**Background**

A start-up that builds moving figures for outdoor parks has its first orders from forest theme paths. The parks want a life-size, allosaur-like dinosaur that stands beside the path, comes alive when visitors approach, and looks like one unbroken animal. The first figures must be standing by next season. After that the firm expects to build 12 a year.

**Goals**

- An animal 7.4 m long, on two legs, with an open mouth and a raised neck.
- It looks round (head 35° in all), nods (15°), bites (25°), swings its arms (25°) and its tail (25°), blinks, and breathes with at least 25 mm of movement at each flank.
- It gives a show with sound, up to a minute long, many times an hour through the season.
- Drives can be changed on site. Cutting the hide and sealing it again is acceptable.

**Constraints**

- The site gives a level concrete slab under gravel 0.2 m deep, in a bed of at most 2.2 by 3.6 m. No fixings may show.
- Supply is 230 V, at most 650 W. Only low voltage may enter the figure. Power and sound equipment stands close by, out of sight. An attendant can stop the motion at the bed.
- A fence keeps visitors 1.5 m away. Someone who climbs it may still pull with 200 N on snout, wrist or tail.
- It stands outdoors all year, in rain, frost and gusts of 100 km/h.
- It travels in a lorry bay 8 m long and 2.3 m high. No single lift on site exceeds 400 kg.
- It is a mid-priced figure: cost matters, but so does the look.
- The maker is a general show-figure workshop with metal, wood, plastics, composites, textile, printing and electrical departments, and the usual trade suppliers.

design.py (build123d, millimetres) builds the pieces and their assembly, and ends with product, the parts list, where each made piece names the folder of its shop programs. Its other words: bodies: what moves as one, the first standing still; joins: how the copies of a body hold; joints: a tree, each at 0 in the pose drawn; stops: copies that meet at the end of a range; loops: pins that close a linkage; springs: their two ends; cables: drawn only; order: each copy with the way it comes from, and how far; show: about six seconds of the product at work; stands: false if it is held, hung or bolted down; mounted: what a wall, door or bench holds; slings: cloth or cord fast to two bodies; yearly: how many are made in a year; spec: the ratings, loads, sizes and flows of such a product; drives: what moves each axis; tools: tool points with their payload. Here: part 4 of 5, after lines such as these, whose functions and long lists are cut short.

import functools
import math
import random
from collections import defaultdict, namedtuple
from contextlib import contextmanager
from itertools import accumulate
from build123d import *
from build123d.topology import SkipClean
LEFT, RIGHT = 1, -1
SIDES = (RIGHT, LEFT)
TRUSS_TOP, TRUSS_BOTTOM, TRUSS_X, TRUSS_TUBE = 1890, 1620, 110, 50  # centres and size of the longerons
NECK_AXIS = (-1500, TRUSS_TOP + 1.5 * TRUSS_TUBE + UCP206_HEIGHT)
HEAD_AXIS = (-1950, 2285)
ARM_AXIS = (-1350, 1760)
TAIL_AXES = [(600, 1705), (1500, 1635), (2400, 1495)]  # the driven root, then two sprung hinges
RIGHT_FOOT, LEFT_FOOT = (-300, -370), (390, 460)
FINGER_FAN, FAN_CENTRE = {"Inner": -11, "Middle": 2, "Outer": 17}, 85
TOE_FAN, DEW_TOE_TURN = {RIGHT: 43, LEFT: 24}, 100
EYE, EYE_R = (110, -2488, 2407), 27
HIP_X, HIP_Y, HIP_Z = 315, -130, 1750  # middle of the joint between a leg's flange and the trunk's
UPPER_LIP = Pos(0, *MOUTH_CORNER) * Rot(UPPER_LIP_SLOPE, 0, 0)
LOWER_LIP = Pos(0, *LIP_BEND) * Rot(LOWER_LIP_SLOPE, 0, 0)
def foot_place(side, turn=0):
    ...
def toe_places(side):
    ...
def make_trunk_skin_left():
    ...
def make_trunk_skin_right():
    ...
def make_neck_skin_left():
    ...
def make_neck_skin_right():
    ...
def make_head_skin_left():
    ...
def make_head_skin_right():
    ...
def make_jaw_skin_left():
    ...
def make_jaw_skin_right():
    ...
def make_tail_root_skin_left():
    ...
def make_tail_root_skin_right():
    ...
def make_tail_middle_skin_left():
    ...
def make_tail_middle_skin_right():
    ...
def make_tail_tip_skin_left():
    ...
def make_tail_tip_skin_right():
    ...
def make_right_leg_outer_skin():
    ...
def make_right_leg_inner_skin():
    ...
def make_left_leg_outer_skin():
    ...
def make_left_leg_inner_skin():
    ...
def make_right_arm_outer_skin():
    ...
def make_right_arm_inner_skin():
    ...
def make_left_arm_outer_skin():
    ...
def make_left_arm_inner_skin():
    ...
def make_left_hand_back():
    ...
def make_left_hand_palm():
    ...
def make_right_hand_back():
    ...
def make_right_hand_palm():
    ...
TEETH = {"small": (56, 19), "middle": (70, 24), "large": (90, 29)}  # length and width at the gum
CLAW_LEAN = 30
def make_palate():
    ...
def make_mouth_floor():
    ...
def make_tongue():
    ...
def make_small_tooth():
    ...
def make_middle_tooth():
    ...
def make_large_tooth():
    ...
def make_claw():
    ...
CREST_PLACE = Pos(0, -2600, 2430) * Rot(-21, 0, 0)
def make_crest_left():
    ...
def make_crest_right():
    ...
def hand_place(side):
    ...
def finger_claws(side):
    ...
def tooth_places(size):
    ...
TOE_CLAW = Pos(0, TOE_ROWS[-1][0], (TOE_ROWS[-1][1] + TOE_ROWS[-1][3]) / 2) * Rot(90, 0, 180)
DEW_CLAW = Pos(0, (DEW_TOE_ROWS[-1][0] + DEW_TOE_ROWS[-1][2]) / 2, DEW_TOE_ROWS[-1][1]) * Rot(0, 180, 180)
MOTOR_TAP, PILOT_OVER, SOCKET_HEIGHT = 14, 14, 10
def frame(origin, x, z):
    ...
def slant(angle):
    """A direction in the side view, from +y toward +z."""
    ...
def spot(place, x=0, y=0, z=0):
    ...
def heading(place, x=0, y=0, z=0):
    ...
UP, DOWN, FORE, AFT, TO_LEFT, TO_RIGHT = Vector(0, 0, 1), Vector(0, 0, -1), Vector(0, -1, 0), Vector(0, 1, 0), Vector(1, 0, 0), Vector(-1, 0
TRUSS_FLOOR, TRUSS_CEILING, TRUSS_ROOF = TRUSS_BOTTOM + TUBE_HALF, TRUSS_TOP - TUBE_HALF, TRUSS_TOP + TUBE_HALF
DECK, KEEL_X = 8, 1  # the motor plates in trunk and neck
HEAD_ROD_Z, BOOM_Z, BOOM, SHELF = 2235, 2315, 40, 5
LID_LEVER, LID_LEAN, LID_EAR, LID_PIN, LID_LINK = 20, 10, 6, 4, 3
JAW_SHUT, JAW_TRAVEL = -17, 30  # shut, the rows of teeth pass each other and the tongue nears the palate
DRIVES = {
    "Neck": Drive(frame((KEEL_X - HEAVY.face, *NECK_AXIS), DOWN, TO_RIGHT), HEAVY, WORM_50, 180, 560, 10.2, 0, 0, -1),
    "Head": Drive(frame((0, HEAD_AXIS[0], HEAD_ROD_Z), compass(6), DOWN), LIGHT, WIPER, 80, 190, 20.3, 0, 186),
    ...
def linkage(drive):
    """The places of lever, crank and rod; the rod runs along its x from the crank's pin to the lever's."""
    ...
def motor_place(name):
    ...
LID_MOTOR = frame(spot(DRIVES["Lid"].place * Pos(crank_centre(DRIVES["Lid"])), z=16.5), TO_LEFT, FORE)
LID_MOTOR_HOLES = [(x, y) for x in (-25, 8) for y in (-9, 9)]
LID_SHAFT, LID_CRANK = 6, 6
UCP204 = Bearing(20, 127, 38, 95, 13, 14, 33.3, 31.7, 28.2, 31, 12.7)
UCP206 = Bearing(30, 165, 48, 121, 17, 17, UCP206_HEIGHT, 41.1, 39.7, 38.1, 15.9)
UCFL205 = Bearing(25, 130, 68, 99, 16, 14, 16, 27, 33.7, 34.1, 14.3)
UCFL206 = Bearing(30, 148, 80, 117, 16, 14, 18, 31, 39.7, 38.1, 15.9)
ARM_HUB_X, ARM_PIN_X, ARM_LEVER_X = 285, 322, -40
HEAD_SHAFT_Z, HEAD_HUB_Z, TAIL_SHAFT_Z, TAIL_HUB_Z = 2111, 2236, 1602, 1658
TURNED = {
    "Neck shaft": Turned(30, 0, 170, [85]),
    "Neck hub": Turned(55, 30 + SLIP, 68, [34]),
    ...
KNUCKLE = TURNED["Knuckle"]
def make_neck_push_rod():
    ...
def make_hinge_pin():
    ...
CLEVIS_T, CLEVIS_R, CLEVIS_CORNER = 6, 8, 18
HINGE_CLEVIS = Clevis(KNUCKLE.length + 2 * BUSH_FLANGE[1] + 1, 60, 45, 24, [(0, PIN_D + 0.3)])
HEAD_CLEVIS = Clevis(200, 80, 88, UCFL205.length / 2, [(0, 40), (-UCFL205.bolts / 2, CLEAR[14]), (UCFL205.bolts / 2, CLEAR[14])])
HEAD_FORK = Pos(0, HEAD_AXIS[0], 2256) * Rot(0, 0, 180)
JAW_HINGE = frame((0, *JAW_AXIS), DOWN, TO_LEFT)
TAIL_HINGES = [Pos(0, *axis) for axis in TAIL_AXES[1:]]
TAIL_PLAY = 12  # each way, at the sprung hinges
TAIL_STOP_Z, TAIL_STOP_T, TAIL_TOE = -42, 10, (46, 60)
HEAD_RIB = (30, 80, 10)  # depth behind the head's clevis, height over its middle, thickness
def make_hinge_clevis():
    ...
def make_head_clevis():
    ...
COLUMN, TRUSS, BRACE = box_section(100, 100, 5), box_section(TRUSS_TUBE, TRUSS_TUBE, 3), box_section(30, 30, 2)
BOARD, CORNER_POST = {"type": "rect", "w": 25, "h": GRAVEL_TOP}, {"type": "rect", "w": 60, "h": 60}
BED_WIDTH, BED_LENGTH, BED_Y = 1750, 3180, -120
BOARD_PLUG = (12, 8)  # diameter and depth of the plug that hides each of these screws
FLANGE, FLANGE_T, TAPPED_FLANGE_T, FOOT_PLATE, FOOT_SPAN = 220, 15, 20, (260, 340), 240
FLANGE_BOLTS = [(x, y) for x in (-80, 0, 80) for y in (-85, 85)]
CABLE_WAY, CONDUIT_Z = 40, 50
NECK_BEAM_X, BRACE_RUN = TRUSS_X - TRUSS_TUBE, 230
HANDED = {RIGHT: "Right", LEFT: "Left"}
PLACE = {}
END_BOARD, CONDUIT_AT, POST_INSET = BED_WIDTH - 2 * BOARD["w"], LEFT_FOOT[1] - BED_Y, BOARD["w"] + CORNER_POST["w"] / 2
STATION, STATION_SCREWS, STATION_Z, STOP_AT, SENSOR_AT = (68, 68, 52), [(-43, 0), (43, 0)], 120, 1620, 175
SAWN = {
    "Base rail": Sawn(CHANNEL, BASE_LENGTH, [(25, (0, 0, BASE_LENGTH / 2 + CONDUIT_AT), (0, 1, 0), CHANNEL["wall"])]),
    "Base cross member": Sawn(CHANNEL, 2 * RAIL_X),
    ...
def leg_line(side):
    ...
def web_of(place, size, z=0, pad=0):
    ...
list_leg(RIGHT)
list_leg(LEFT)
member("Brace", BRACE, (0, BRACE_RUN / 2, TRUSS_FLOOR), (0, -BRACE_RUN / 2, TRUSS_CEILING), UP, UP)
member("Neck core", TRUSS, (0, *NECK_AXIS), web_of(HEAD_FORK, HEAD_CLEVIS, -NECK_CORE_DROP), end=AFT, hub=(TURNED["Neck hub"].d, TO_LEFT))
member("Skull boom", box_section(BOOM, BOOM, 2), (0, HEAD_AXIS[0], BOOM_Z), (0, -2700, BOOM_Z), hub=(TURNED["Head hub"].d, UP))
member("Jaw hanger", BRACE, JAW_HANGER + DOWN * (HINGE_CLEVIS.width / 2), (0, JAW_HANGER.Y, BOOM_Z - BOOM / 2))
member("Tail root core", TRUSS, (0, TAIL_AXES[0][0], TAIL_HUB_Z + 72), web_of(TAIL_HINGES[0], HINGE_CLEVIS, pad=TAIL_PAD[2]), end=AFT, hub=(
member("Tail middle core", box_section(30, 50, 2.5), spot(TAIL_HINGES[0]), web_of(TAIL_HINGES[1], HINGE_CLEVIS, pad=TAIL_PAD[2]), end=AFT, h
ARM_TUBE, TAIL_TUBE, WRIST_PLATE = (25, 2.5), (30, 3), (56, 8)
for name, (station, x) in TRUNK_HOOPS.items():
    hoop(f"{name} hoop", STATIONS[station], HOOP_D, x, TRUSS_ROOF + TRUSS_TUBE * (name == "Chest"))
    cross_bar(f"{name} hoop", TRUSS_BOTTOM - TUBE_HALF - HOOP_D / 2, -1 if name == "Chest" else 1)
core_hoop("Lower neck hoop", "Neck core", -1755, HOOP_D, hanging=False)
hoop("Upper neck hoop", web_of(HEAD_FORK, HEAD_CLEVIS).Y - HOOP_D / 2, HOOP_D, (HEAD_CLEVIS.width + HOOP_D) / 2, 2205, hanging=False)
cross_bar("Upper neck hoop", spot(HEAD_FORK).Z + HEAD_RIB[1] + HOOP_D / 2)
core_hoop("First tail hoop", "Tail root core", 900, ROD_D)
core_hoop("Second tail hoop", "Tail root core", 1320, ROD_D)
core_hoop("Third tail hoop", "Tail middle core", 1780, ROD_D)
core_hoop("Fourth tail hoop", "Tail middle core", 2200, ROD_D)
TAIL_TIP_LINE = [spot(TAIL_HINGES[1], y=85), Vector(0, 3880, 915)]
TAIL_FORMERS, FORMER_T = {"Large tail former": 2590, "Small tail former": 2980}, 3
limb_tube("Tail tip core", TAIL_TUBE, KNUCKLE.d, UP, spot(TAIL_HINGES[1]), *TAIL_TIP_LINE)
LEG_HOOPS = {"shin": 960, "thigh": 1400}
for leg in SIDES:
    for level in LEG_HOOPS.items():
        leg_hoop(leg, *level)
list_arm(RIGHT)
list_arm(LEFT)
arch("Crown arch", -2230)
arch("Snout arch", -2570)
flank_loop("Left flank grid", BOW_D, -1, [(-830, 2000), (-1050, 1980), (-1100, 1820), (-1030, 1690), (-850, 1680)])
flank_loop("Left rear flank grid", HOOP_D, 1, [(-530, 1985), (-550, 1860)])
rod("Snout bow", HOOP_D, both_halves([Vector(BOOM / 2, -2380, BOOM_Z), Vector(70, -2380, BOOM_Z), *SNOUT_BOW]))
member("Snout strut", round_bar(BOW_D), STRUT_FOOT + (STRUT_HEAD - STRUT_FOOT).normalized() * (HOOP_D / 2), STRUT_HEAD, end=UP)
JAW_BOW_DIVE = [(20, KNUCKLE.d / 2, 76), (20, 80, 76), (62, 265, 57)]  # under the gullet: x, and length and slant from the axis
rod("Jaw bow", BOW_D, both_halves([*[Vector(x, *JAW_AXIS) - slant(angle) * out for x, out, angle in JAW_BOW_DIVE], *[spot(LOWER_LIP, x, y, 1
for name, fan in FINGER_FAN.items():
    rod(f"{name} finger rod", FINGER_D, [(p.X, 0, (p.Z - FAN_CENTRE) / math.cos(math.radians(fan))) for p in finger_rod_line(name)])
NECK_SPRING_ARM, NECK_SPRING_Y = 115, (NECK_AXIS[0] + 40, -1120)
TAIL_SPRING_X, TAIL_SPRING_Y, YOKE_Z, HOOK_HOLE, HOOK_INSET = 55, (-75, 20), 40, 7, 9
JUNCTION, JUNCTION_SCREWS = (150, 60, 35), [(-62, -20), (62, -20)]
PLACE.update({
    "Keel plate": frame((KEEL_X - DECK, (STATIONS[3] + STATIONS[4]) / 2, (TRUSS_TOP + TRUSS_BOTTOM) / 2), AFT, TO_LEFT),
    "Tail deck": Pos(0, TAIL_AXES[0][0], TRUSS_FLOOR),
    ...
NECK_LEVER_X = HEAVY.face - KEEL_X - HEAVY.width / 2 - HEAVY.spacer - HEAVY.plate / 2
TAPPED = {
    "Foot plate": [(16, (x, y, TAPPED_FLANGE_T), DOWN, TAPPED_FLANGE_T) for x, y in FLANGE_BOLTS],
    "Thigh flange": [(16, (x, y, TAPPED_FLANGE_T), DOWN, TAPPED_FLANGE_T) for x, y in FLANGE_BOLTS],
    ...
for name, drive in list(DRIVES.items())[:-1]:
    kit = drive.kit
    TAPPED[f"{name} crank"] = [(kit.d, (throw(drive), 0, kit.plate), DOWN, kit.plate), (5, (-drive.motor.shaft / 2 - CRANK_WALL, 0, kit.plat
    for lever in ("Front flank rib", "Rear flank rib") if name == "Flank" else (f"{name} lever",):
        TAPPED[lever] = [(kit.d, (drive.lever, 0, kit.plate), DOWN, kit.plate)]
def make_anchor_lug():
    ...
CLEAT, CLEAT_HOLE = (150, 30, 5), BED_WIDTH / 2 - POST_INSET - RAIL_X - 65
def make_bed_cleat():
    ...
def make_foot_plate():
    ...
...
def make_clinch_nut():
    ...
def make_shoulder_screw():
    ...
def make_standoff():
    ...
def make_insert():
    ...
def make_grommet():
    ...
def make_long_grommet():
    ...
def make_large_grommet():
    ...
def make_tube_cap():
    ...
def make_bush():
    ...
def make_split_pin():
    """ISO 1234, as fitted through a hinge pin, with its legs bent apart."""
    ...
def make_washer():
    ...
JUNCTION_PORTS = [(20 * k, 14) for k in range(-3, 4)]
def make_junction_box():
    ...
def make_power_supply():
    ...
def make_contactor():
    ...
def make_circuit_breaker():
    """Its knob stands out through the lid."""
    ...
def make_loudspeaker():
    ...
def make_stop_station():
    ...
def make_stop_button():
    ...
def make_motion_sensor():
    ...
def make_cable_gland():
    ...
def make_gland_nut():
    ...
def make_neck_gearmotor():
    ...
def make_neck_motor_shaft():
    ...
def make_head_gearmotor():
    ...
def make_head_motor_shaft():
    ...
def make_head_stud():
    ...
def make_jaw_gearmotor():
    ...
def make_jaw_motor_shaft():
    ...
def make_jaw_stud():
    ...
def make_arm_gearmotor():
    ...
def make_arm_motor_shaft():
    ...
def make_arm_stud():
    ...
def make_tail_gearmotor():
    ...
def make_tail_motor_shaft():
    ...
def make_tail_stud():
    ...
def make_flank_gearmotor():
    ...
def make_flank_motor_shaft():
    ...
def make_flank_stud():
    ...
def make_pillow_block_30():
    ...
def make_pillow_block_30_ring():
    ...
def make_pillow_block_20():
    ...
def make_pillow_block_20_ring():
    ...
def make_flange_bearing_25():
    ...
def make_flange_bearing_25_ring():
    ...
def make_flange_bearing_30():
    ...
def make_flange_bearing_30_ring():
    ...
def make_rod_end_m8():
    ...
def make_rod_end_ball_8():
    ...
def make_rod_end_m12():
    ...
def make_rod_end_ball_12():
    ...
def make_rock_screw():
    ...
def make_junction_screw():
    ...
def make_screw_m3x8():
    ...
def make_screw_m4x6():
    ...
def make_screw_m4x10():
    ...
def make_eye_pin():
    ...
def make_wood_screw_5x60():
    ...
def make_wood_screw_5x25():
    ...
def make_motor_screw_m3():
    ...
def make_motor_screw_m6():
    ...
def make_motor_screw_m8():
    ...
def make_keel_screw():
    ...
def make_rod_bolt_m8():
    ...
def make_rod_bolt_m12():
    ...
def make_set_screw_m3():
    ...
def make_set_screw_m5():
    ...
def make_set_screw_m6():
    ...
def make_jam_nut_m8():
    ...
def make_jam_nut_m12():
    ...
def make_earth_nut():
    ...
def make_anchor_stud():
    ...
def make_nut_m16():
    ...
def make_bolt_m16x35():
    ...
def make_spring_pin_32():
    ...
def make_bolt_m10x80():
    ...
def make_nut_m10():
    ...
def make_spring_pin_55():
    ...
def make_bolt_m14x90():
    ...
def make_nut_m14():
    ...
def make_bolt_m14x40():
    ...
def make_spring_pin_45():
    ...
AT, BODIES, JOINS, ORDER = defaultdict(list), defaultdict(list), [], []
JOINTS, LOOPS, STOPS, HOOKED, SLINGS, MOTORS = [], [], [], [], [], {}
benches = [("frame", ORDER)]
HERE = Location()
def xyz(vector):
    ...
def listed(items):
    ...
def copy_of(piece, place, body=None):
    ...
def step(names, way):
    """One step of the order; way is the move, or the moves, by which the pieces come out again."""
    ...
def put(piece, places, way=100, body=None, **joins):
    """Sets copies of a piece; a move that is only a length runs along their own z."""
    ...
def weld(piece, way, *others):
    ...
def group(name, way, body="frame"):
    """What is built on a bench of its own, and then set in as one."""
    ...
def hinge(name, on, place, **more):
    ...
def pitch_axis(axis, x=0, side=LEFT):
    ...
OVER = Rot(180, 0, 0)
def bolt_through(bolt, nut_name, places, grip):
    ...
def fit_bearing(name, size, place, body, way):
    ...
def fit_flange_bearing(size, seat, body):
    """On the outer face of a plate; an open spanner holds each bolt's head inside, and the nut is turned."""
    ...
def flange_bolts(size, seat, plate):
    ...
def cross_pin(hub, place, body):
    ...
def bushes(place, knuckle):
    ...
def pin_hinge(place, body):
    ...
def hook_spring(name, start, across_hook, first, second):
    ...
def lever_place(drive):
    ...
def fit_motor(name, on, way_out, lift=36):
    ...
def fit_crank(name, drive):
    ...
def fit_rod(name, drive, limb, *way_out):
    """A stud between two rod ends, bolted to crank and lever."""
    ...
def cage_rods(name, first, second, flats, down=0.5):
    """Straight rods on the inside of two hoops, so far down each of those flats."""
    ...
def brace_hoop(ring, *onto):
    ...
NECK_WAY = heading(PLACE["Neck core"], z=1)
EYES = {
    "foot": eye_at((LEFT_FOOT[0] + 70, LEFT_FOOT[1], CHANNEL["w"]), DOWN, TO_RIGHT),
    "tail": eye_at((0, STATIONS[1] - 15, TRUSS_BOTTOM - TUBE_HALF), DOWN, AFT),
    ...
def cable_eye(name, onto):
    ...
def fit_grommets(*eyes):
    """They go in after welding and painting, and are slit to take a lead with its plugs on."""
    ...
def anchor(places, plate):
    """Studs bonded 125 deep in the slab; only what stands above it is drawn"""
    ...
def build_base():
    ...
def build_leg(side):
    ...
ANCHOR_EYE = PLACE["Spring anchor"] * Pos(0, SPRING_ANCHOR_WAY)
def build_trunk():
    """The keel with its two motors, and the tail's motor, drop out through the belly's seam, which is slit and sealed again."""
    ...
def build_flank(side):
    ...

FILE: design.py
def build_neck():
    hub = pitch_axis(NECK_AXIS, -TURNED["Neck hub"].length / 2) * Rot(0, 0, 60)
    with group("neck", UP * 300, "neck"):
        put("Neck hub", hub)
        for side in SIDES:
            put("Neck lever", Pos((1 + side) * NECK_LEVER_X, 0) * lever_place(DRIVES["Neck"]), TO_LEFT * (50 * side), weld="Neck hub-1")
        core = weld("Neck core", 200, "Neck hub-1")
        weld("Lower neck hoop", NECK_WAY * 300, core)
        fork = put("Head clevis", HEAD_FORK, FORE * 100, weld=core)
        web = web_of(HEAD_FORK, HEAD_CLEVIS)
        rib = put("Head rib", pitch_axis((web.Y, web.Z), -HEAD_RIB[2] / 2), UP * 200, weld=[core, fork])
        weld("Head motor plate", AFT * 400, fork, rib)
        eyes = [cable_eye("neck", core), cable_eye("fork", fork)]
        weld("Upper neck hoop", FORE * 200, fork)
        cage_rods("Short cage rod", "Upper neck hoop", "Lower neck hoop", (0, 3, 7, 10), 0.6)
        brace_hoop("Lower neck hoop", core)
        brace_hoop("Upper neck hoop", fork)
        fit_grommets(*eyes)
        fit_motor("Head", "neck", AFT * 500, 5)
        fit_crank("Head", DRIVES["Head"])
        put("Neck shaft", hub * Pos(0, 0, (TURNED["Neck hub"].length - TURNED["Neck shaft"].length) / 2), 250)
        cross_pin("Neck hub", hub, "neck")
    for side in SIDES:
        block = frame((side * NECK_BEAM_X, *NECK_AXIS), AFT * side, TO_LEFT * side)
        fit_bearing("Pillow block 30", UCP206, block, "neck", TO_LEFT * (400 * side))
        bolt_through("Bolt M14x90", "Nut M14", [block * Pos(k * UCP206.bolts / 2, UCP206.foot - UCP206.height) * Rot(-90, 0, 0) for k in SIDES], UCP206.foot + TRUSS_TUBE)
        hook_spring("Neck spring", (side * NECK_LEVER_X, NECK_SPRING_Y[0] - NECK_HOOK, NECK_AXIS[1] + NECK_SPRING_ARM), TO_LEFT, "neck", "frame")
    hinge("neck", "frame", pitch_axis(NECK_AXIS), range=[-10, 10])
    fit_rod("Neck", DRIVES["Neck"], "neck", FORE * 800)


def build_eyes():
    drive, lids = DRIVES["Lid"], {side: f"{HANDED[side].lower()} eyelid" for side in SIDES}
    _, centre, rod_place = linkage(drive)
    crank_place = centre * Pos(0, 0, LID_PIN / 2 + LID_CRANK) * OVER
    MOTORS["Lid"] = step([copy_of("Lid gearmotor", LID_MOTOR), copy_of("Lid motor shaft", frame(spot(LID_MOTOR), heading(centre, x=1), FORE), "lid crank")], [AFT * 20, TO_LEFT * 200])
    put("Motor screw M3", [LID_MOTOR * Pos(*hole, LID_LINK) for hole in LID_MOTOR_HOLES], 20)
    put("Lid crank", crank_place, 20, "lid crank")
    put("Set screw M3", crank_place * Pos(TAPPED["Lid crank"][1][1]) * Rot(0, -90, 0), 10, "lid crank")
    for side, body in lids.items():
        eye = Pos(side * EYE[0], *EYE[1:])
        with group(f"{HANDED[side].lower()} eye", TO_LEFT * (100 * side), "head"):
            eyeball = put("Eye", eye * Rot(0, 0, 90 - 90 * side))
            lid = put(f"{HANDED[side]} eyelid", eye, 60, body)
            put("Insert", [frame(lid_pin(side, k), TO_LEFT, AFT) * Pos(0, 0, -LID_PIN / 2) for k in range(1 + (side == LEFT))], 10, body, press=lid)
            put("Eye pin", eye * Pos(0, 30) * Rot(90, 0, 0), 70, glue=eyeball)  # centred, so that it bears the lid at both ends
        JOINS.append([eyeball, "Eye bar-1", "glue"])
        hinge(body, "head", eye * Rot(-90 * side, 0, 0), range=[0, 60] if side == LEFT else [-0.7, 60.7])
    tie = frame(lid_pin(LEFT, 1), lid_pin(RIGHT, 0) - lid_pin(LEFT, 1), AFT)
    for name, place, first, second, end in (("Lid tie link", tie, lids[LEFT], RIGHT, HERE), ("Lid drive link", rod_place, "lid crank", LEFT, OVER)):
        put(name, place * Pos(0, 0, -LID_LINK / 2), UP * 100, name.lower())
        put("Shoulder screw", place * end * Pos(0, 0, LID_PIN / 2), 10, first)
        put("Shoulder screw", frame(lid_pin(second, 0), TO_LEFT, AFT) * Pos(0, 0, LID_PIN / 2), 10, lids[second])
        hinge(name.lower(), first, place)
        LOOPS.append({"between": [name.lower(), lids[second]], "at": xyz(lid_pin(second, 0)), "axis": xyz(AFT)})
    hinge("lid crank", "head", centre)


def build_jaw():
    with group("jaw", DOWN * 150, "jaw"):
        knuckle = put("Knuckle", JAW_HINGE * Pos(0, 0, -KNUCKLE.length / 2))
        put("Jaw lever", lever_place(DRIVES["Jaw"]), weld=knuckle)
        weld("Jaw bow", -slant(JAW_BOW_DIVE[0][2]) * 50, knuckle)
        bushes(JAW_HINGE, knuckle)
    pin_hinge(JAW_HINGE, "head")
    hinge("jaw", "head", JAW_HINGE, range=[JAW_SHUT, JAW_SHUT + JAW_TRAVEL])
    fit_rod("Jaw", DRIVES["Jaw"], "jaw", TO_RIGHT * 12, slant(15) * 300)


def build_head():
    hub = Pos(0, HEAD_AXIS[0], HEAD_HUB_Z)
    seats = [HEAD_FORK * end * Pos(0, 0, HEAD_CLEVIS.inside / 2 + CLEVIS_T) * Rot(0, 0, 90) for end in (HERE, OVER)]
    benches.append(("neck", benches[-1][1]))
    for seat in seats:
        flange_bolts(UCFL205, seat, CLEVIS_T)
    with group("skull", FORE * 200, "head"):
        put("Head hub", hub)
        put("Head lever", lever_place(DRIVES["Head"]), weld="Head hub-1")
        boom = weld("Skull boom", 100, "Head hub-1")
        put("Hinge clevis", JAW_HINGE, heading(JAW_HINGE, y=100), weld=weld("Jaw hanger", DOWN * 100, boom))
        weld("Jaw motor plate", TO_RIGHT * 100, boom)
        for name in ("Lid motor plate", "Eye post", "Crown arch", "Snout arch"):
            weld(name, UP * 200, boom)
        weld("Snout bow", DOWN * 40, boom, weld("Snout strut", DOWN * 100, boom))
        put("Eye bar", pitch_axis(EYE[1:], -SAWN["Eye bar"].length / 2), 250, weld="Eye post-1")
        fit_grommets(cable_eye("skull", boom))
        fit_motor("Jaw", "head", AFT * 300)
        fit_crank("Jaw", DRIVES["Jaw"])
        build_eyes()
        build_jaw()
    put("Head shaft", Pos(0, HEAD_AXIS[0], HEAD_SHAFT_Z), 400, "head")
    cross_pin("Head hub", hub, "head")
    for seat in seats:
        fit_flange_bearing(UCFL205, seat, "head")
    benches.pop()
    hinge("head", "neck", hub, range=[-20, 20])
    fit_rod("Head", DRIVES["Head"], "head", heading(linkage(DRIVES["Head"])[2], x=220))


TAIL_LINKS = {"tail root": ("First tail hoop", "Second tail hoop"), "tail middle": ("Third tail hoop", "Fourth tail hoop"), "tail tip": tuple(TAIL_FORMERS)}

def build_tail():
    hub, before = Pos(0, TAIL_AXES[0][0], TAIL_HUB_Z), "frame"
    seats = [PLACE["Tail deck"] * OVER * Rot(0, 0, 90), PLACE["Tail top plate"] * Pos(0, 0, DECK) * Rot(0, 0, 90)]
    for seat in seats:
        flange_bolts(UCFL206, seat, DECK)
    for n, (body, hoops) in enumerate(TAIL_LINKS.items()):
        front = TAIL_HINGES[n - 1]
        with group(body, AFT * 200 if n else [UP * 9, AFT * 200], body):
            if n:
                root = put("Knuckle", front * Pos(0, 0, -KNUCKLE.length / 2))
            else:
                root = put("Tail hub", hub)
                put("Tail lever", lever_place(DRIVES["Tail"]), -50, weld=root)
            core = weld(f"{body.capitalize()} core", AFT * 100 if n == 2 else 100, root)
            if n == 2:
                for side in SIDES:
                    put("Tail gusset", pitch_axis(TAIL_AXES[n], -side * DECK / 2, side), 100, weld=[root, core])
                for name in hoops:
                    put(name, former_place(name), TAIL_TIP_LINE[1] - TAIL_TIP_LINE[0], weld=core)
            else:
                for name in hoops:
                    weld(name, heading(PLACE[core[:-2]], z=700), core)
                    brace_hoop(name, core)
                cage_rods("Cage rod", *hoops, (1, 3, 5, 7, 9))
                pad = put("Tail pad", frame(web_of(TAIL_HINGES[n], HINGE_CLEVIS), TO_LEFT, FORE), AFT * 100, weld=core)
                put("Hinge clevis", TAIL_HINGES[n], AFT * 100, weld=pad)
                put("Tail spring bar", TAIL_HINGES[n] * Pos(0, 0, YOKE_Z - SHELF / 2), 300, weld=pad)
            if n:
                put("Tail yoke", front * Pos(0, 0, YOKE_Z - SHELF / 2), weld=root)
                stop = put("Tail stop", front * Pos(0, 0, TAIL_STOP_Z), -100, weld=root)
                STOPS.extend({"joint": body, "at": side * TAIL_PLAY, "between": [stop, f"Tail pad-{n}"]} for side in SIDES)
                bushes(front, root)
            if n == 2:
                put("Tube cap", frame(TAIL_TIP_LINE[1], TO_LEFT, TAIL_TIP_LINE[1] - TAIL_TIP_LINE[0]), 40, press=core)
        if n:
            pin_hinge(front, before)
            for side in SIDES:
                hook_spring("Tail spring", spot(front, side * TAIL_SPRING_X, TAIL_SPRING_Y[0] - TAIL_HOOK, YOKE_Z), UP, before, body)
            hinge(body, before, front, range=[-TAIL_PLAY, TAIL_PLAY])
        else:
            put("Tail shaft", Pos(0, TAIL_AXES[0][0], TAIL_SHAFT_Z), 600, body)
            cross_pin("Tail hub", hub, body)
            for seat in seats:
                fit_flange_bearing(UCFL206, seat, body)
            hinge(body, before, hub, range=[-15, 15])
            fit_rod("Tail", DRIVES["Tail"], body, heading(linkage(DRIVES["Tail"])[2], x=280))
        before = body


def build_shoulders():
    hub = pitch_axis(ARM_AXIS, ARM_LEVER_X)
    with group("arm lever", DOWN * 300, "arms"):
        put("Arm lever", lever_place(DRIVES["Arm"]), weld=put("Arm hub", hub))
    put("Arm shaft", pitch_axis(ARM_AXIS, -TURNED["Arm shaft"].length / 2), 800, "arms")
    cross_pin("Arm hub", hub, "arms")
    for side in SIDES:
        block = frame((side * TRUSS_X, *ARM_AXIS), FORE * side, TO_LEFT * side)
        fit_bearing("Pillow block 20", UCP204, block, "arms", TO_LEFT * (400 * side))
        bolt_through("Bolt M10x80", "Nut M10", [block * Pos(k * UCP204.bolts / 2, UCP204.foot - UCP204.height) * Rot(-90, 0, 0) for k in SIDES], UCP204.foot + TRUSS_TUBE)
    hinge("arms", "frame", pitch_axis(ARM_AXIS), range=[-15, 15])
    fit_rod("Arm", DRIVES["Arm"], "arms", FORE * 500)


def build_arm(side):
    hub, name = pitch_axis(ARM_AXIS, side * ARM_HUB_X, side), f"{HANDED[side]} arm"
    with group(name.lower(), TO_LEFT * (300 * side), "arms"):
        bone = weld(f"{name} bone", DOWN * 100, put("Arm hub", hub))
        wrist = put("Wrist plate", hand_place(side) * (HERE if side == LEFT else Pos(0, 0, WRIST_PLATE[1]) * OVER), DOWN * 50, weld=bone)
        fingers = [put(f"{finger} finger rod", hand_place(side) * Pos(0, 0, FAN_CENTRE) * Rot(side * fan, 0, 0) * PLACE[f"{finger} finger rod"], -50, weld=wrist) for finger, fan in FINGER_FAN.items()]
        inside = put(f"{name} inner skin", HERE, TO_RIGHT * (200 * side), glue=bone)
        hand = [put(f"{HANDED[side]} hand {half}", hand_place(side), heading(hand_place(side), x=x), glue=fingers) for half, x in (("back", 100), ("palm", -100))]
        JOINS.extend([[*hand, "glue"], [hand[0], inside, "glue"]])
        for place in finger_claws(side):
            put("Claw", place, heading(place * Rot(-CLAW_LEAN, 0, 0), z=50), glue=hand)
    cross_pin("Arm hub", hub, "arms")
    put(f"{name} outer skin", HERE, TO_LEFT * (300 * side), "arms", glue=inside)


def cover(name, body, *cage):
    """Two halves of foam, glued to the cage and to each other."""
    right = put(f"{name} skin right", HERE, TO_RIGHT * 600, body, glue=list(cage))
    return [right, put(f"{name} skin left", HERE, TO_LEFT * 600, body, glue=[right, *cage])]


def dress_body():
    """The flanks' grids lie against the trunk's foam, and swell it as the animal breathes."""
    cover("Trunk", "frame", "Rump hoop-1", "Hip hoop-1", "Belly hoop-1", "Chest hoop-1")
    for body, hoops in TAIL_LINKS.items():
        cover(body.capitalize(), body, *[f"{name}-1" for name in hoops])
    cover("Neck", "neck", "Lower neck hoop-1", "Upper neck hoop-1")


def dress_head():
    skull, jaw = cover("Head", "head", "Crown arch-1", "Snout arch-1"), cover("Jaw", "jaw")
    gums = [put("Palate", UPPER_LIP, [heading(UPPER_LIP, z=-5), FORE * 700], "head", glue=[*skull, "Snout bow-1"]), put("Mouth floor", LOWER_LIP, [heading(LOWER_LIP, z=5), heading(LOWER_LIP, y=-600)], "jaw", glue=[*jaw, "Jaw bow-1"])]
    SLINGS.append([put("Gullet", GULLET_PLACE, [heading(GULLET_PLACE, z=-8), TO_LEFT * 400], "head", glue=gums), "head", "jaw"])
    put("Tongue", LOWER_LIP, heading(LOWER_LIP, y=-600), "jaw", glue=gums[1])
    for side, skin, lip in zip(SIDES, skull, jaw):
        SLINGS.append([put(f"{HANDED[side]} cheek web", web_place(side), TO_LEFT * (100 * side), "head", glue=[gums[0], lip]), "head", "jaw"])
        put(f"Crest {HANDED[side].lower()}", CREST_PLACE, heading(CREST_PLACE, 100 * side, -100, 100), "head", glue=skin)
    for size in TEETH:
        for places, seat, body in zip(tooth_places(size), gums, ("head", "jaw")):
            if places:
                put(f"{size.capitalize()} tooth", places, 15, body, glue=seat)


def dress_leg(side, inside):
    name = f"{HANDED[side]} leg"
    skins = [inside, put(f"{name} outer skin", HERE, TO_LEFT * (600 * side), glue=[inside, f"Trunk skin {HANDED[side].lower()}-1"])]
    for place, skin in zip(toe_places(side), (skins[side == RIGHT], skins[1], skins[side == LEFT])):
        put("Claw", place * TOE_CLAW, 50, glue=skin)
    put("Claw", foot_place(side, -side * DEW_TOE_TURN) * DEW_CLAW, 50, glue=inside)


def board_place(k):
    """The boards run clockwise round the bed, from the left one."""
    across_bed, length = ((BED_WIDTH, BED_LENGTH), (BED_LENGTH, END_BOARD))[k % 2]
    return Pos(0, BED_Y) * Rot(0, 0, -90 * k) * frame(((across_bed - BOARD["w"]) / 2, length / 2, BOARD["h"] / 2), TO_LEFT, FORE)


STOP_PLACE, SENSOR_PLACE = (board_place(k) * Pos(BOARD["w"] / 2, STATION_Z - BOARD["h"] / 2, along) * Rot(0, 90, 0) for k, along in enumerate((STOP_AT, SENSOR_AT)))


def build_bed():
    corners = [(1, 1), (1, -1), (-1, -1), (-1, 1)]
    put("Corner post", [Pos(i * (BED_WIDTH / 2 - POST_INSET), BED_Y + j * (BED_LENGTH / 2 - POST_INSET)) * Rot(0, 0, -90 * k) for k, (i, j) in enumerate(corners)], 300)
    for cleat in AT["Bed cleat"]:
        put("Wood screw 5x25", cleat * Pos(CLEAT_HOLE, 0, CLEAT[2] - 0.2), 30)
    for k, name in enumerate(("Left board", "Front board", "Right board", "Rear board")):
        put(name, board_place(k), heading(board_place(k), x=100))
        mouths = [board_place(k) * Pos(at) * Rot(0, 90, 0) for _, at, *_ in SAWN[name].holes[:4]]
        put("Wood screw 5x60", [mouth * Pos(0, 0, -BOARD_PLUG[1] - 0.2) for mouth in mouths])
        put("Board plug", mouths, 30, glue=f"{name}-1")
    step([copy_of("Stop station", STOP_PLACE), copy_of("Stop button", STOP_PLACE)], TO_LEFT * 100)
    put("Motion sensor", SENSOR_PLACE)
    for place, station in ((STOP_PLACE, "Stop station-1"), (SENSOR_PLACE, "Motion sensor-1")):
        heads = [place * Pos(*hole, 5) for hole in STATION_SCREWS]
        put("Wood screw 5x25", heads)
        put("Foot cap", heads, 20, glue=station)


def gland_place(side, y):
    return CONTROL * frame((side * BOX[0] / 2, y, GLAND_Z), UP, TO_LEFT * side)


def earth_nuts(place):
    """The first locks the stud on bare metal; the wires' ring terminals go under the second, and are not drawn"""
    for k in range(2):
        put("Earth nut", place * Pos(0, 0, 3.2 * k), 150)


def build_control():
    floor, lid = CONTROL * Pos(0, 0, BOX_T), CONTROL * Pos(0, 0, BOX[2] + 2 * BOX_T)
    lid_screws = {side: [CONTROL * frame((k * LID_SCREW_X, side * LID[1] / 2, LID_SCREW_Z), UP, AFT * side) for k in SIDES] for side in SIDES}
    with group("stand", UP * 300):
        stand = put("Stand plate", ROCK * Pos(0, 0, -STAND_T))
        put("Skid", [CONTROL * frame((side * SKID_X, -SAWN["Skid"].length / 2, -SKID["h"] / 2), TO_LEFT, AFT) for side in SIDES], UP * 50, weld=stand)
        put("Rock lug", [ROCK * seat * Pos(0, -ROCK_SCREW_Z, -DECK) for seat in rock_seats()], UP * 100, weld=stand)
    anchor([ROCK * Pos(*at, -STAND_T) for at in STAND_ANCHORS], STAND_T)
    with group("control box", UP * 300):
        box = put("Control box", CONTROL)
        put("Standoff", [CONTROL * Pos(at) for at in shifted(PCB_AT, PCB_SCREWS)], -80, press=box)
        for side in SIDES:
            put("Clinch nut", [place * Pos(0, 0, -2 * BOX_T - LID_PLAY) * OVER for place in lid_screws[side]], 20, press=box)
        for gland in GLANDS:
            put("Cable gland", gland_place(*gland), 30)
            put("Gland nut", gland_place(*gland) * Pos(0, 0, -BOX_T) * OVER, 15)
        put("Power supply", floor * Pos(SUPPLY_AT), 150)
        put("Screw M4x6", [CONTROL * Pos(at) * OVER for at in shifted(SUPPLY_AT, SUPPLY_SCREWS)])
        put("Contactor", floor * Pos(CONTACTOR_AT), 150)
        put("Circuit breaker", floor * Pos(BREAKER_AT), 150)
        put("Screw M4x10", [CONTROL * Pos(at) * OVER for at in (*shifted(CONTACTOR_AT, MODULE_SCREWS), *shifted(BREAKER_AT, MODULE_SCREWS), EARTH_AT)])
        earth_nuts(floor * Pos(EARTH_AT))
        put("Sequencer board", CONTROL * Pos(*PCB_AT, STANDOFF), 150)
        put("Screw M3x8", [CONTROL * Pos(*at, STANDOFF + PCB[2]) for at in shifted(PCB_AT, PCB_SCREWS)], 150)
    put("Screw M4x6", [floor * Pos(at) for at in SKID_SCREWS], 150)
    with group("lid", UP * 50):
        cap = put("Control box lid", lid * OVER)
        put("Clinch nut", [lid * Pos(*at, -BOX_T) * OVER for at in SPEAKER_SCREWS], 30, press=cap)
        put("Screw M4x10", lid * Pos(LID_EARTH_AT))
        earth_nuts(lid * Pos(*LID_EARTH_AT, -BOX_T) * OVER)
    for side in SIDES:
        put("Screw M4x6", lid_screws[side], 30)
    put("Loudspeaker", lid)
    put("Screw M4x10", [lid * Pos(*at, 5) for at in SPEAKER_SCREWS], 200)
    with group("rock", UP * 700):
        rock = put("Rock", ROCK)
        for seat in rock_seats():
            put("Rock sleeve", ROCK * seat, 60, glue=rock)
    for seat in rock_seats():
        head = ROCK * seat * Pos(0, 0, ROCK_SLEEVE[1])
        screw = put("Rock screw", head, 45)
        put("Rock cap", head, 20, press=screw)


build_base()
build_bed()
for leg in SIDES:
    build_leg(leg)
INNER_SKINS = [put(f"{HANDED[leg]} leg inner skin", HERE, TO_RIGHT * (300 * leg), glue=[f"{HANDED[leg]} {bone} hoop-1" for bone in LEG_HOOPS]) for leg in SIDES]
with group("body", UP * 1000):
    build_trunk()
    for flank in SIDES:
        build_flank(flank)
    build_shoulders()
    build_neck()
    build_head()
    build_tail()
    dress_body()
    dress_head()
for limb in SIDES:
    put("Bolt M16x35", [Pos(limb * HIP_X + x, HIP_Y + y, HIP_Z + FLANGE_T) for x, y in FLANGE_BOLTS], [45, TO_LEFT * (400 * limb)])
    build_arm(limb)
for limb, half in zip(SIDES, INNER_SKINS):
    dress_leg(limb, half)
build_control()
put("Gravel", Pos(0, BED_Y), "poured", rests=["Base rail-1", "Base rail-2"])


# ---------------------------------------------------------------- cables
def cable(d, *route, finish="black rubber"):
    """Runs from corner to corner with bends of four diameters; a body's name holds for the corners after it."""
    body, corners = "frame", []
    for item in route:
        if isinstance(item, str):
            body = item
        else:
            corners.append((body, Vector(item)))
    ways = [(b - a).normalized() for (_, a), (_, b) in zip(corners, corners[1:])]
    points = [(*corners[0], ways[0])]
    for (body, corner), before, after in zip(corners[1:], ways, ways[1:]):
        reach = 4 * d * math.tan(math.radians(before.get_angle(after)) / 2)
        points += [(body, corner - before * reach, before), (body, corner + after * reach, after)] if reach > 2 else [(body, corner, before + after)]
    points.append((*corners[-1], ways[-1]))
    return {"d": d, "finish": finish, "through": [[body, xyz(at), xyz(way.normalized())] for body, at, way in points]}


JUNCTION_TOP = PLACE["Junction plate"] * Pos(0, 0, SHELF + JUNCTION[2] + SOCKET_HEIGHT)


def lead(name, port, rise, *route, run=30):
    """From a socket of the junction box to a motor's."""
    start, socket = JUNCTION_TOP * Pos(JUNCTION_PORTS[port]), motor_place(name) * motor_socket(DRIVES[name].motor)
    return cable(6, spot(start), spot(start, z=rise), *route, spot(socket, z=run), spot(socket))


def through_eye(name, x=0, y=0):
    return [spot(EYES[name], x, y, z) for z in (-30, 30)]


def up_the_neck(x, y):
    """The three leads share their grommets, and hang in a loop before the neck's axis."""
    past_anchor = [spot(ANCHOR_EYE, -x, y, z) for z in (45, -80)]
    return [*through_eye("back", x, y), *past_anchor, (x, -1290, 1975 + y), (x, -1400, 2065 + y), "neck", (x, -1500, 2090 + y), *through_eye("neck", x, y)]


def into_the_skull(y):
    """With a second loop, beside the head's shaft."""
    return [(-85, -1730, 2215 + y), *through_eye("fork", y), "head", (-85, -1985, 2195 + y), *through_eye("skull", 0, -y)]


def in_box(x, y, z):
    return spot(CONTROL, x, y, z)


def through_gland(k, inside=45, outside=70):
    return [spot(gland_place(*GLANDS[k]), z=z) for z in (-inside, outside)]


def on_board(x, y, z=5):
    return in_box(PCB_AT[0] + x, PCB_AT[1] + y, STANDOFF + PCB[2] + z)


def pole(name, k=0):
    """The way into the mouth of a screw terminal at the board's left or right edge."""
    x, y = TERMINALS[name]
    return [on_board(x + math.copysign(out, x), y + 5.08 * k) for out in (24, 6)]


def wire(finish, start, end, top, d=3):
    """A single core in the control box, from terminal to terminal."""
    return cable(d, start, *[Vector(p.X, p.Y, spot(CONTROL).Z + top) for p in (start, listed(end)[0])], *listed(end), finish=f"{finish} plastic")


def tails(gland, name, cores, *way):
    """The cores of a cable, from the end of its sheath inside the gland, each to its pole."""
    return [cable(2, through_gland(gland, 12)[0], through_gland(gland, 28)[0], *way, *pole(name, k - (cores - 1) / 2), finish="grey plastic") for k in range(cores)]


def supply_terminal(y):
    return in_box(SUPPLY_AT[0] + SUPPLY[0] / 2 - 8, SUPPLY_AT[1] + y, BOX_T + 22)


def contactor_terminal(x, y):
    return in_box(CONTACTOR_AT[0] + x, CONTACTOR_AT[1] + y, BOX_T + CONTACTOR[2])


def breaker_terminal(x, y):
    return in_box(BREAKER_AT[0] + x, BREAKER_AT[1] + y, BOX_T + BREAKER[2])


HIP_BEAM_Z, ROCK_DOOR, BED_SIDE = TRUSS_CEILING - COLUMN["h"] / 2, spot(ROCK * rock_door("harness"), z=47), BED_WIDTH / 2
MAINS_DOOR, MAINS_END, EARTH_STUD = spot(ROCK * rock_door("mains"), z=10), through_gland(3, 12)[0], in_box(*EARTH_AT, 10)
CABLES = [
    cable(13, *through_gland(0, 12, 55), (990, LEFT_FOOT[1], CONDUIT_Z), (*LEFT_FOOT, CONDUIT_Z), *leg_line(LEFT), (HIP_X, HIP_Y, HIP_BEAM_Z), (0, HIP_Y, HIP_BEAM_Z), (0, spot(JUNCTION_TOP, 0, -14).Y, HIP_BEAM_Z), spot(JUNCTION_TOP, 0, -14)),
    *[cable(4, through_gland(0, 12)[0], through_gland(0, 22)[0], *[on_board(x, PCB[1] / 2 + 18, z) for z in (40 + 5 * k, 5)], on_board(x, PCB[1] / 2 - 1), finish="grey plastic") for k, x in enumerate(CHANNEL_X)],  # each motor's three cores as one
    lead("Tail", 3, 40, (0, -200, 1735), (0, -200, 1545), *through_eye("tail"), (42, 189, 1545)),
    lead("Flank", 4, 60, *through_eye("belly", 0, 3.2), (-37, -560, 1755)),
    lead("Neck", 5, 60, *through_eye("belly", 0, -3.2), (40, -450, 1755), (40, -450, 1545), *through_eye("keel"), (41, -850, 1515), (41, -969, 1515)),
    lead("Arm", 6, 60, (185, -286, 1755), *through_eye("side"), *through_eye("shoulder"), (185, -1048, 1751)),
    lead("Head", 2, 268, *up_the_neck(3.1, -1.5), (-14, -1700, 2220), run=40),
    lead("Jaw", 1, 268, *up_the_neck(-3.1, -1.5), *into_the_skull(-3), (45, -2140, 2285), (62, -2175, 2355), (62, -2227, 2355)),
    cable(4, spot(JUNCTION_TOP, *JUNCTION_PORTS[0]), spot(JUNCTION_TOP, *JUNCTION_PORTS[0], 274), *up_the_neck(0, 3.6), *into_the_skull(3), (28, -2150, 2280), (28, -2195, 2328), (28, -2345, 2328), (28, -2365, 2365), (-28, -2380, 2385), spot(LID_MOTOR, -90, 0, -12.5), spot(LID_MOTOR, -62.5, 0, -12.5)),
    *tails(1, "stop", 2),
    cable(7, *through_gland(1, 12, 50), ROCK_DOOR + Vector(70, -14, 4), (BED_SIDE + 14, ROCK_DOOR.Y - 14, ROCK_DOOR.Z + 4), spot(STOP_PLACE, 0, -70, 14), spot(STOP_PLACE, 0, -STATION[1] / 2, 14)),
    *tails(2, "sensor", 4),
    cable(7, *through_gland(2, 12, 50), ROCK_DOOR + Vector(70, -13, -7), (BED_SIDE + 14, ROCK_DOOR.Y - 13, ROCK_DOOR.Z - 7), (BED_SIDE + 14, BED_Y - BED_LENGTH / 2 - 14, 10), spot(SENSOR_PLACE, 0, -110, 14), spot(SENSOR_PLACE, 0, -STATION[1] / 2, 14)),
    *tails(4, "sound", 3, in_box(110, -122, 30)),
    cable(7, *through_gland(4, 12), in_box(260, -40, 200), in_box(SPEAKER[0] / 2, -40, 200)),
    cable(9, MAINS_END, through_gland(3)[1], MAINS_DOOR - Vector(45, 5, 0), MAINS_DOOR + Vector(45, 5, 0), (MAINS_DOOR.X + 130, MAINS_DOOR.Y + 60, 5), (MAINS_DOOR.X + 200, MAINS_DOOR.Y + 260, 5)),  # it runs on to the park's supply, where it is wired in
    cable(3, MAINS_END, through_gland(3, 26)[0], breaker_terminal(40, 20) + UP * 25, breaker_terminal(9, 20) + UP * 25, breaker_terminal(9, 20), finish="brown plastic"),
    cable(3, MAINS_END, through_gland(3, 30)[0], breaker_terminal(34, 12) + UP * 34, breaker_terminal(-9, 20) + UP * 34, breaker_terminal(-9, 20), finish="blue plastic"),
    cable(3, MAINS_END, through_gland(3, 34)[0], EARTH_STUD + UP * 40, EARTH_STUD, finish="green plastic"),
    wire("brown", breaker_terminal(9, -20), supply_terminal(50), 90),
    wire("blue", breaker_terminal(-9, -20), supply_terminal(38), 96),
    wire("green", EARTH_STUD, supply_terminal(26), 82),
    cable(3, EARTH_STUD, EARTH_STUD + UP * 25, in_box(170, -50, 15), in_box(150, -110, 25), in_box(*LID_EARTH_AT, 70), in_box(*LID_EARTH_AT, BOX[2] - 7), finish="green plastic"),
    wire("red", supply_terminal(-40), contactor_terminal(-12, 20), 90, 4),
    wire("red", contactor_terminal(-12, -23), pole("power", -1), 90, 4),
    wire("black", supply_terminal(-20), pole("power", 1), 100, 4),
    wire("red", supply_terminal(-52), pole("control", -1), 70),
    wire("orange", contactor_terminal(12, 20), pole("control", 0), 105, 2),
    wire("black", contactor_terminal(12, -20), pole("control", 1), 110, 2),
]

if __name__ == "__main__":
    base_rail = make_base_rail()
    base_cross_member = make_base_cross_member()
    foot_plate = make_foot_plate()
    bed_cleat = make_bed_cleat()
    anchor_lug = make_anchor_lug()
    cable_eye_piece = make_cable_eye()
    grommet = make_grommet()
    anchor_stud = make_anchor_stud()
    nut_m16 = make_nut_m16()
    corner_post = make_corner_post()
    wood_screw_5x25 = make_wood_screw_5x25()
    left_board = make_left_board()
    wood_screw_5x60 = make_wood_screw_5x60()
    board_plug = make_board_plug()
    front_board = make_front_board()
    right_board = make_right_board()
    rear_board = make_rear_board()
    stop_station = make_stop_station()
    stop_button = make_stop_button()
    motion_sensor = make_motion_sensor()
    foot_cap = make_foot_cap()
    flange = make_flange()
    right_foot_column = make_right_foot_column()
    right_shin_column = make_right_shin_column()
    right_shin_hoop = make_right_shin_hoop()
    right_thigh_column = make_right_thigh_column()
    right_thigh_hoop = make_right_thigh_hoop()
    thigh_flange = make_thigh_flange()
    bolt_m16x35 = make_bolt_m16x35()
    left_foot_column = make_left_foot_column()
    left_shin_column = make_left_shin_column()
    left_shin_hoop = make_left_shin_hoop()
    left_thigh_column = make_left_thigh_column()
    left_thigh_hoop = make_left_thigh_hoop()
    right_leg_inner_skin = make_right_leg_inner_skin()
    left_leg_inner_skin = make_left_leg_inner_skin()
    longeron = make_longeron()
    post = make_post()
    brace = make_brace()
    tie = make_tie()
    hip_hoop = make_hip_hoop()
    rump_hoop = make_rump_hoop()
    rump_cage_rod = make_rump_cage_rod()
    belly_hoop = make_belly_hoop()
    cage_rod = make_cage_rod()
    hip_beam = make_hip_beam()
    neck_beam = make_neck_beam()
    crush_sleeve = make_crush_sleeve()
    shoulder_beam = make_shoulder_beam()
    flank_lug = make_flank_lug()
    keel_lug = make_keel_lug()
    tail_deck = make_tail_deck()
    tail_top_plate = make_tail_top_plate()
    flank_motor_plate = make_flank_motor_plate()
    junction_plate = make_junction_plate()
    neck_catch = make_neck_catch()
    spring_anchor = make_spring_anchor()
    chest_hoop = make_chest_hoop()
    long_cage_rod = make_long_cage_rod()
    rump_cross_bar = make_rump_cross_bar()
    hip_cross_bar = make_hip_cross_bar()
    belly_cross_bar = make_belly_cross_bar()
    chest_cross_bar = make_chest_cross_bar()
    long_grommet = make_long_grommet()
    large_grommet = make_large_grommet()
    keel_plate = make_keel_plate()
    neck_gearmotor = make_neck_gearmotor()
    neck_motor_shaft = make_neck_motor_shaft()
    motor_screw_m8 = make_motor_screw_m8()
    neck_crank = make_neck_crank()
    set_screw_m5 = make_set_screw_m5()
    arm_gearmotor = make_arm_gearmotor()
    arm_motor_shaft = make_arm_motor_shaft()
    motor_screw_m6 = make_motor_screw_m6()
    arm_crank = make_arm_crank()
    keel_screw = make_keel_screw()
    tail_gearmotor = make_tail_gearmotor()
    tail_motor_shaft = make_tail_motor_shaft()
    tail_crank = make_tail_crank()
    flank_gearmotor = make_flank_gearmotor()
    flank_motor_shaft = make_flank_motor_shaft()
    flank_crank = make_flank_crank()
    junction_box = make_junction_box()
    junction_screw = make_junction_screw()
    knuckle = make_knuckle()
    front_flank_rib = make_front_flank_rib()
    rear_flank_rib = make_rear_flank_rib()
    right_flank_grid = make_right_flank_grid()
    right_rear_flank_grid = make_right_rear_flank_grid()
    bush = make_bush()
    hinge_pin = make_hinge_pin()
    washer = make_washer()
    split_pin = make_split_pin()
    spacer_8 = make_spacer_8()
    flank_stud = make_flank_stud()
    jam_nut_m8 = make_jam_nut_m8()
    rod_end_m8 = make_rod_end_m8()
    rod_end_ball_8 = make_rod_end_ball_8()
    rod_bolt_m8 = make_rod_bolt_m8()
    left_flank_grid = make_left_flank_grid()
    left_rear_flank_grid = make_left_rear_flank_grid()
    arm_hub = make_arm_hub()
    arm_lever = make_arm_lever()
    arm_shaft = make_arm_shaft()
    spring_pin_32 = make_spring_pin_32()
    pillow_block_20 = make_pillow_block_20()
    pillow_block_20_ring = make_pillow_block_20_ring()
    set_screw_m6 = make_set_screw_m6()
    bolt_m10x80 = make_bolt_m10x80()
    nut_m10 = make_nut_m10()
    arm_stud = make_arm_stud()
    neck_hub = make_neck_hub()
    neck_lever = make_neck_lever()
    neck_core = make_neck_core()
    lower_neck_hoop = make_lower_neck_hoop()
    head_clevis = make_head_clevis()
    head_rib = make_head_rib()
    head_motor_plate = make_head_motor_plate()
    upper_neck_hoop = make_upper_neck_hoop()
    short_cage_rod = make_short_cage_rod()
    lower_neck_cross_bar = make_lower_neck_cross_bar()
    upper_neck_cross_bar = make_upper_neck_cross_bar()
    head_gearmotor = make_head_gearmotor()
    head_motor_shaft = make_head_motor_shaft()
    head_crank = make_head_crank()
    neck_shaft = make_neck_shaft()
    spring_pin_55 = make_spring_pin_55()
    pillow_block_30 = make_pillow_block_30()
    pillow_block_30_ring = make_pillow_block_30_ring()
    bolt_m14x90 = make_bolt_m14x90()
    nut_m14 = make_nut_m14()
    neck_spring = make_neck_spring()
    spacer_12 = make_spacer_12()
    neck_push_rod = make_neck_push_rod()
    jam_nut_m12 = make_jam_nut_m12()
    rod_end_m12 = make_rod_end_m12()
    rod_end_ball_12 = make_rod_end_ball_12()
    rod_bolt_m12 = make_rod_bolt_m12()
    bolt_m14x40 = make_bolt_m14x40()
    head_hub = make_head_hub()
    head_lever = make_head_lever()
    skull_boom = make_skull_boom()
    jaw_hanger = make_jaw_hanger()
    hinge_clevis = make_hinge_clevis()
    jaw_motor_plate = make_jaw_motor_plate()
    lid_motor_plate = make_lid_motor_plate()
    eye_post = make_eye_post()

    crown_arch = make_crown_arch()
    snout_arch = make_snout_arch()
    snout_strut = make_snout_strut()
    snout_bow = make_snout_bow()
    eye_bar = make_eye_bar()
    jaw_gearmotor = make_jaw_gearmotor()
    jaw_motor_shaft = make_jaw_motor_shaft()
    jaw_crank = make_jaw_crank()
    lid_gearmotor = make_lid_gearmotor()
    lid_motor_shaft = make_lid_motor_shaft()
    motor_screw_m3 = make_motor_screw_m3()
    lid_crank = make_lid_crank()
    set_screw_m3 = make_set_screw_m3()
    eye = make_eye()
    right_eyelid = make_right_eyelid()
    insert = make_insert()
    eye_pin = make_eye_pin()
    left_eyelid = make_left_eyelid()
    lid_tie_link = make_lid_tie_link()
    shoulder_screw = make_shoulder_screw()
    lid_drive_link = make_lid_drive_link()
    jaw_lever = make_jaw_lever()
    jaw_bow = make_jaw_bow()
    jaw_stud = make_jaw_stud()
    head_shaft = make_head_shaft()
    spring_pin_45 = make_spring_pin_45()
    flange_bearing_25 = make_flange_bearing_25()
    flange_bearing_25_ring = make_flange_bearing_25_ring()
    head_stud = make_head_stud()
    tail_hub = make_tail_hub()
    tail_lever = make_tail_lever()
    tail_root_core = make_tail_root_core()
    first_tail_hoop = make_first_tail_hoop()
    first_tail_cross_bar = make_first_tail_cross_bar()
    second_tail_hoop = make_second_tail_hoop()
    second_tail_cross_bar = make_second_tail_cross_bar()
    tail_pad = make_tail_pad()
    tail_spring_bar = make_tail_spring_bar()
    tail_shaft = make_tail_shaft()
    flange_bearing_30 = make_flange_bearing_30()
    flange_bearing_30_ring = make_flange_bearing_30_ring()
    tail_stud = make_tail_stud()
    tail_middle_core = make_tail_middle_core()
    third_tail_hoop = make_third_tail_hoop()
    third_tail_cross_bar = make_third_tail_cross_bar()
    fourth_tail_hoop = make_fourth_tail_hoop()
    fourth_tail_cross_bar = make_fourth_tail_cross_bar()
    tail_yoke = make_tail_yoke()
    tail_stop = make_tail_stop()
    tail_spring = make_tail_spring()
    tail_tip_core = make_tail_tip_core()
    tail_gusset = make_tail_gusset()
    large_tail_former = make_large_tail_former()
    small_tail_former = make_small_tail_former()
    tube_cap = make_tube_cap()
    trunk_skin_right = make_trunk_skin_right()
    trunk_skin_left = make_trunk_skin_left()
    tail_root_skin_right = make_tail_root_skin_right()
    tail_root_skin_left = make_tail_root_skin_left()
    tail_middle_skin_right = make_tail_middle_skin_right()
    tail_middle_skin_left = make_tail_middle_skin_left()
    tail_tip_skin_right = make_tail_tip_skin_right()
    tail_tip_skin_left = make_tail_tip_skin_left()
    neck_skin_right = make_neck_skin_right()
    neck_skin_left = make_neck_skin_left()
    head_skin_right = make_head_skin_right()
    head_skin_left = make_head_skin_left()
    jaw_skin_right = make_jaw_skin_right()
    jaw_skin_left = make_jaw_skin_left()
    palate = make_palate()
    mouth_floor = make_mouth_floor()
    gullet = make_gullet()
    tongue = make_tongue()
    right_cheek_web = make_right_cheek_web()
    left_cheek_web = make_left_cheek_web()
    crest_right = make_crest_right()
    crest_left = make_crest_left()
    small_tooth = make_small_tooth()
    middle_tooth = make_middle_tooth()
    large_tooth = make_large_tooth()
    right_arm_bone = make_right_arm_bone()
    wrist_plate = make_wrist_plate()
    inner_finger_rod = make_inner_finger_rod()
    middle_finger_rod = make_middle_finger_rod()
    outer_finger_rod = make_outer_finger_rod()
    right_arm_inner_skin = make_right_arm_inner_skin()
    right_hand_back = make_right_hand_back()
    left_hand_back = make_left_hand_back()
    right_hand_palm = make_right_hand_palm()
    left_hand_palm = make_left_hand_palm()
    claw = make_claw()
    right_arm_outer_skin = make_right_arm_outer_skin()
    left_arm_bone = make_left_arm_bone()
    left_arm_inner_skin = make_left_arm_inner_skin()
    left_arm_outer_skin = make_left_arm_outer_skin()
    right_leg_outer_skin = make_right_leg_outer_skin()
    left_leg_outer_skin = make_left_leg_outer_skin()
    stand_plate = make_stand_plate()
    skid = make_skid()
    rock_lug = make_rock_lug()
    control_box = make_control_box()
    standoff = make_standoff()
    clinch_nut = make_clinch_nut()
    cable_gland = make_cable_gland()
    gland_nut = make_gland_nut()
    power_supply = make_power_supply()
    screw_m4x6 = make_screw_m4x6()
    contactor = make_contactor()
    circuit_breaker = make_circuit_breaker()
    screw_m4x10 = make_screw_m4x10()
    earth_nut = make_earth_nut()
    sequencer_board = make_sequencer_board()
    screw_m3x8 = make_screw_m3x8()
    control_box_lid = make_control_box_lid()
    loudspeaker = make_loudspeaker()
    rock = make_rock()
    rock_sleeve = make_rock_sleeve()
    rock_screw = make_rock_screw()
    rock_cap = make_rock_cap()
    gravel = make_gravel()
    assembly = Compound(children=[
        *[place * base_rail for place in AT["Base rail"]],  # Base rail
        *[place * base_cross_member for place in AT["Base cross member"]],  # Base cross member
        *[place * foot_plate for place in AT["Foot plate"]],  # Foot plate
        *[place * bed_cleat for place in AT["Bed cleat"]],  # Bed cleat
        *[place * anchor_lug for place in AT["Anchor lug"]],  # Anchor lug
        *[place * cable_eye_piece for place in AT["Cable eye"]],  # Cable eye
        *[place * grommet for place in AT["Grommet"]],  # Grommet
        *[place * anchor_stud for place in AT["Anchor stud"]],  # Anchor stud
        *[place * nut_m16 for place in AT["Nut M16"]],  # Nut M16
        *[place * corner_post for place in AT["Corner post"]],  # Corner post
        *[place * wood_screw_5x25 for place in AT["Wood screw 5x25"]],  # Wood screw 5x25
        AT["Left board"][0] * left_board,  # Left board-1
        *[place * wood_screw_5x60 for place in AT["Wood screw 5x60"]],  # Wood screw 5x60
        *[place * board_plug for place in AT["Board plug"]],  # Board plug
        AT["Front board"][0] * front_board,  # Front board-1
        AT["Right board"][0] * right_board,  # Right board-1
        AT["Rear board"][0] * rear_board,  # Rear board-1
        AT["Stop station"][0] * stop_station,  # Stop station-1
        AT["Stop button"][0] * stop_button,  # Stop button-1
        AT["Motion sensor"][0] * motion_sensor,  # Motion sensor-1
        *[place * foot_cap for place in AT["Foot cap"]],  # Foot cap
        *[place * flange for place in AT["Flange"]],  # Flange
        AT["Right foot column"][0] * right_foot_column,  # Right foot column-1
        AT["Right shin column"][0] * right_shin_column,  # Right shin column-1
        AT["Right shin hoop"][0] * right_shin_hoop,  # Right shin hoop-1
        AT["Right thigh column"][0] * right_thigh_column,  # Right thigh column-1
        AT["Right thigh hoop"][0] * right_thigh_hoop,  # Right thigh hoop-1
        *[place * thigh_flange for place in AT["Thigh flange"]],  # Thigh flange
        *[place * bolt_m16x35 for place in AT["Bolt M16x35"]],  # Bolt M16x35
        AT["Left foot column"][0] * left_foot_column,  # Left foot column-1
        AT["Left shin column"][0] * left_shin_column,  # Left shin column-1
        AT["Left shin hoop"][0] * left_shin_hoop,  # Left shin hoop-1
        AT["Left thigh column"][0] * left_thigh_column,  # Left thigh column-1
        AT["Left thigh hoop"][0] * left_thigh_hoop,  # Left thigh hoop-1
        AT["Right leg inner skin"][0] * right_leg_inner_skin,  # Right leg inner skin-1
        AT["Left leg inner skin"][0] * left_leg_inner_skin,  # Left leg inner skin-1
        *[place * longeron for place in AT["Longeron"]],  # Longeron
        *[place * post for place in AT["Post"]],  # Post
        *[place * brace for place in AT["Brace"]],  # Brace
        *[place * tie for place in AT["Tie"]],  # Tie
        AT["Hip hoop"][0] * hip_hoop,  # Hip hoop-1
        AT["Rump hoop"][0] * rump_hoop,  # Rump hoop-1
        *[place * rump_cage_rod for place in AT["Rump cage rod"]],  # Rump cage rod
        AT["Belly hoop"][0] * belly_hoop,  # Belly hoop-1
        *[place * cage_rod for place in AT["Cage rod"]],  # Cage rod
        AT["Hip beam"][0] * hip_beam,  # Hip beam-1
        *[place * neck_beam for place in AT["Neck beam"]],  # Neck beam
        *[place * crush_sleeve for place in AT["Crush sleeve"]],  # Crush sleeve
        *[place * shoulder_beam for place in AT["Shoulder beam"]],  # Shoulder beam
        *[place * flank_lug for place in AT["Flank lug"]],  # Flank lug
        *[place * keel_lug for place in AT["Keel lug"]],  # Keel lug
        AT["Tail deck"][0] * tail_deck,  # Tail deck-1
        AT["Tail top plate"][0] * tail_top_plate,  # Tail top plate-1
        AT["Flank motor plate"][0] * flank_motor_plate,  # Flank motor plate-1
        AT["Junction plate"][0] * junction_plate,  # Junction plate-1
        AT["Neck catch"][0] * neck_catch,  # Neck catch-1
        AT["Spring anchor"][0] * spring_anchor,  # Spring anchor-1
        AT["Chest hoop"][0] * chest_hoop,  # Chest hoop-1
        *[place * long_cage_rod for place in AT["Long cage rod"]],  # Long cage rod
        AT["Rump cross bar"][0] * rump_cross_bar,  # Rump cross bar-1
        AT["Hip cross bar"][0] * hip_cross_bar,  # Hip cross bar-1
        AT["Belly cross bar"][0] * belly_cross_bar,  # Belly cross bar-1
        AT["Chest cross bar"][0] * chest_cross_bar,  # Chest cross bar-1
        AT["Long grommet"][0] * long_grommet,  # Long grommet-1
        *[place * large_grommet for place in AT["Large grommet"]],  # Large grommet
        AT["Keel plate"][0] * keel_plate,  # Keel plate-1
        AT["Neck gearmotor"][0] * neck_gearmotor,  # Neck gearmotor-1
        AT["Neck motor shaft"][0] * neck_motor_shaft,  # Neck motor shaft-1
        *[place * motor_screw_m8 for place in AT["Motor screw M8"]],  # Motor screw M8
        AT["Neck crank"][0] * neck_crank,  # Neck crank-1
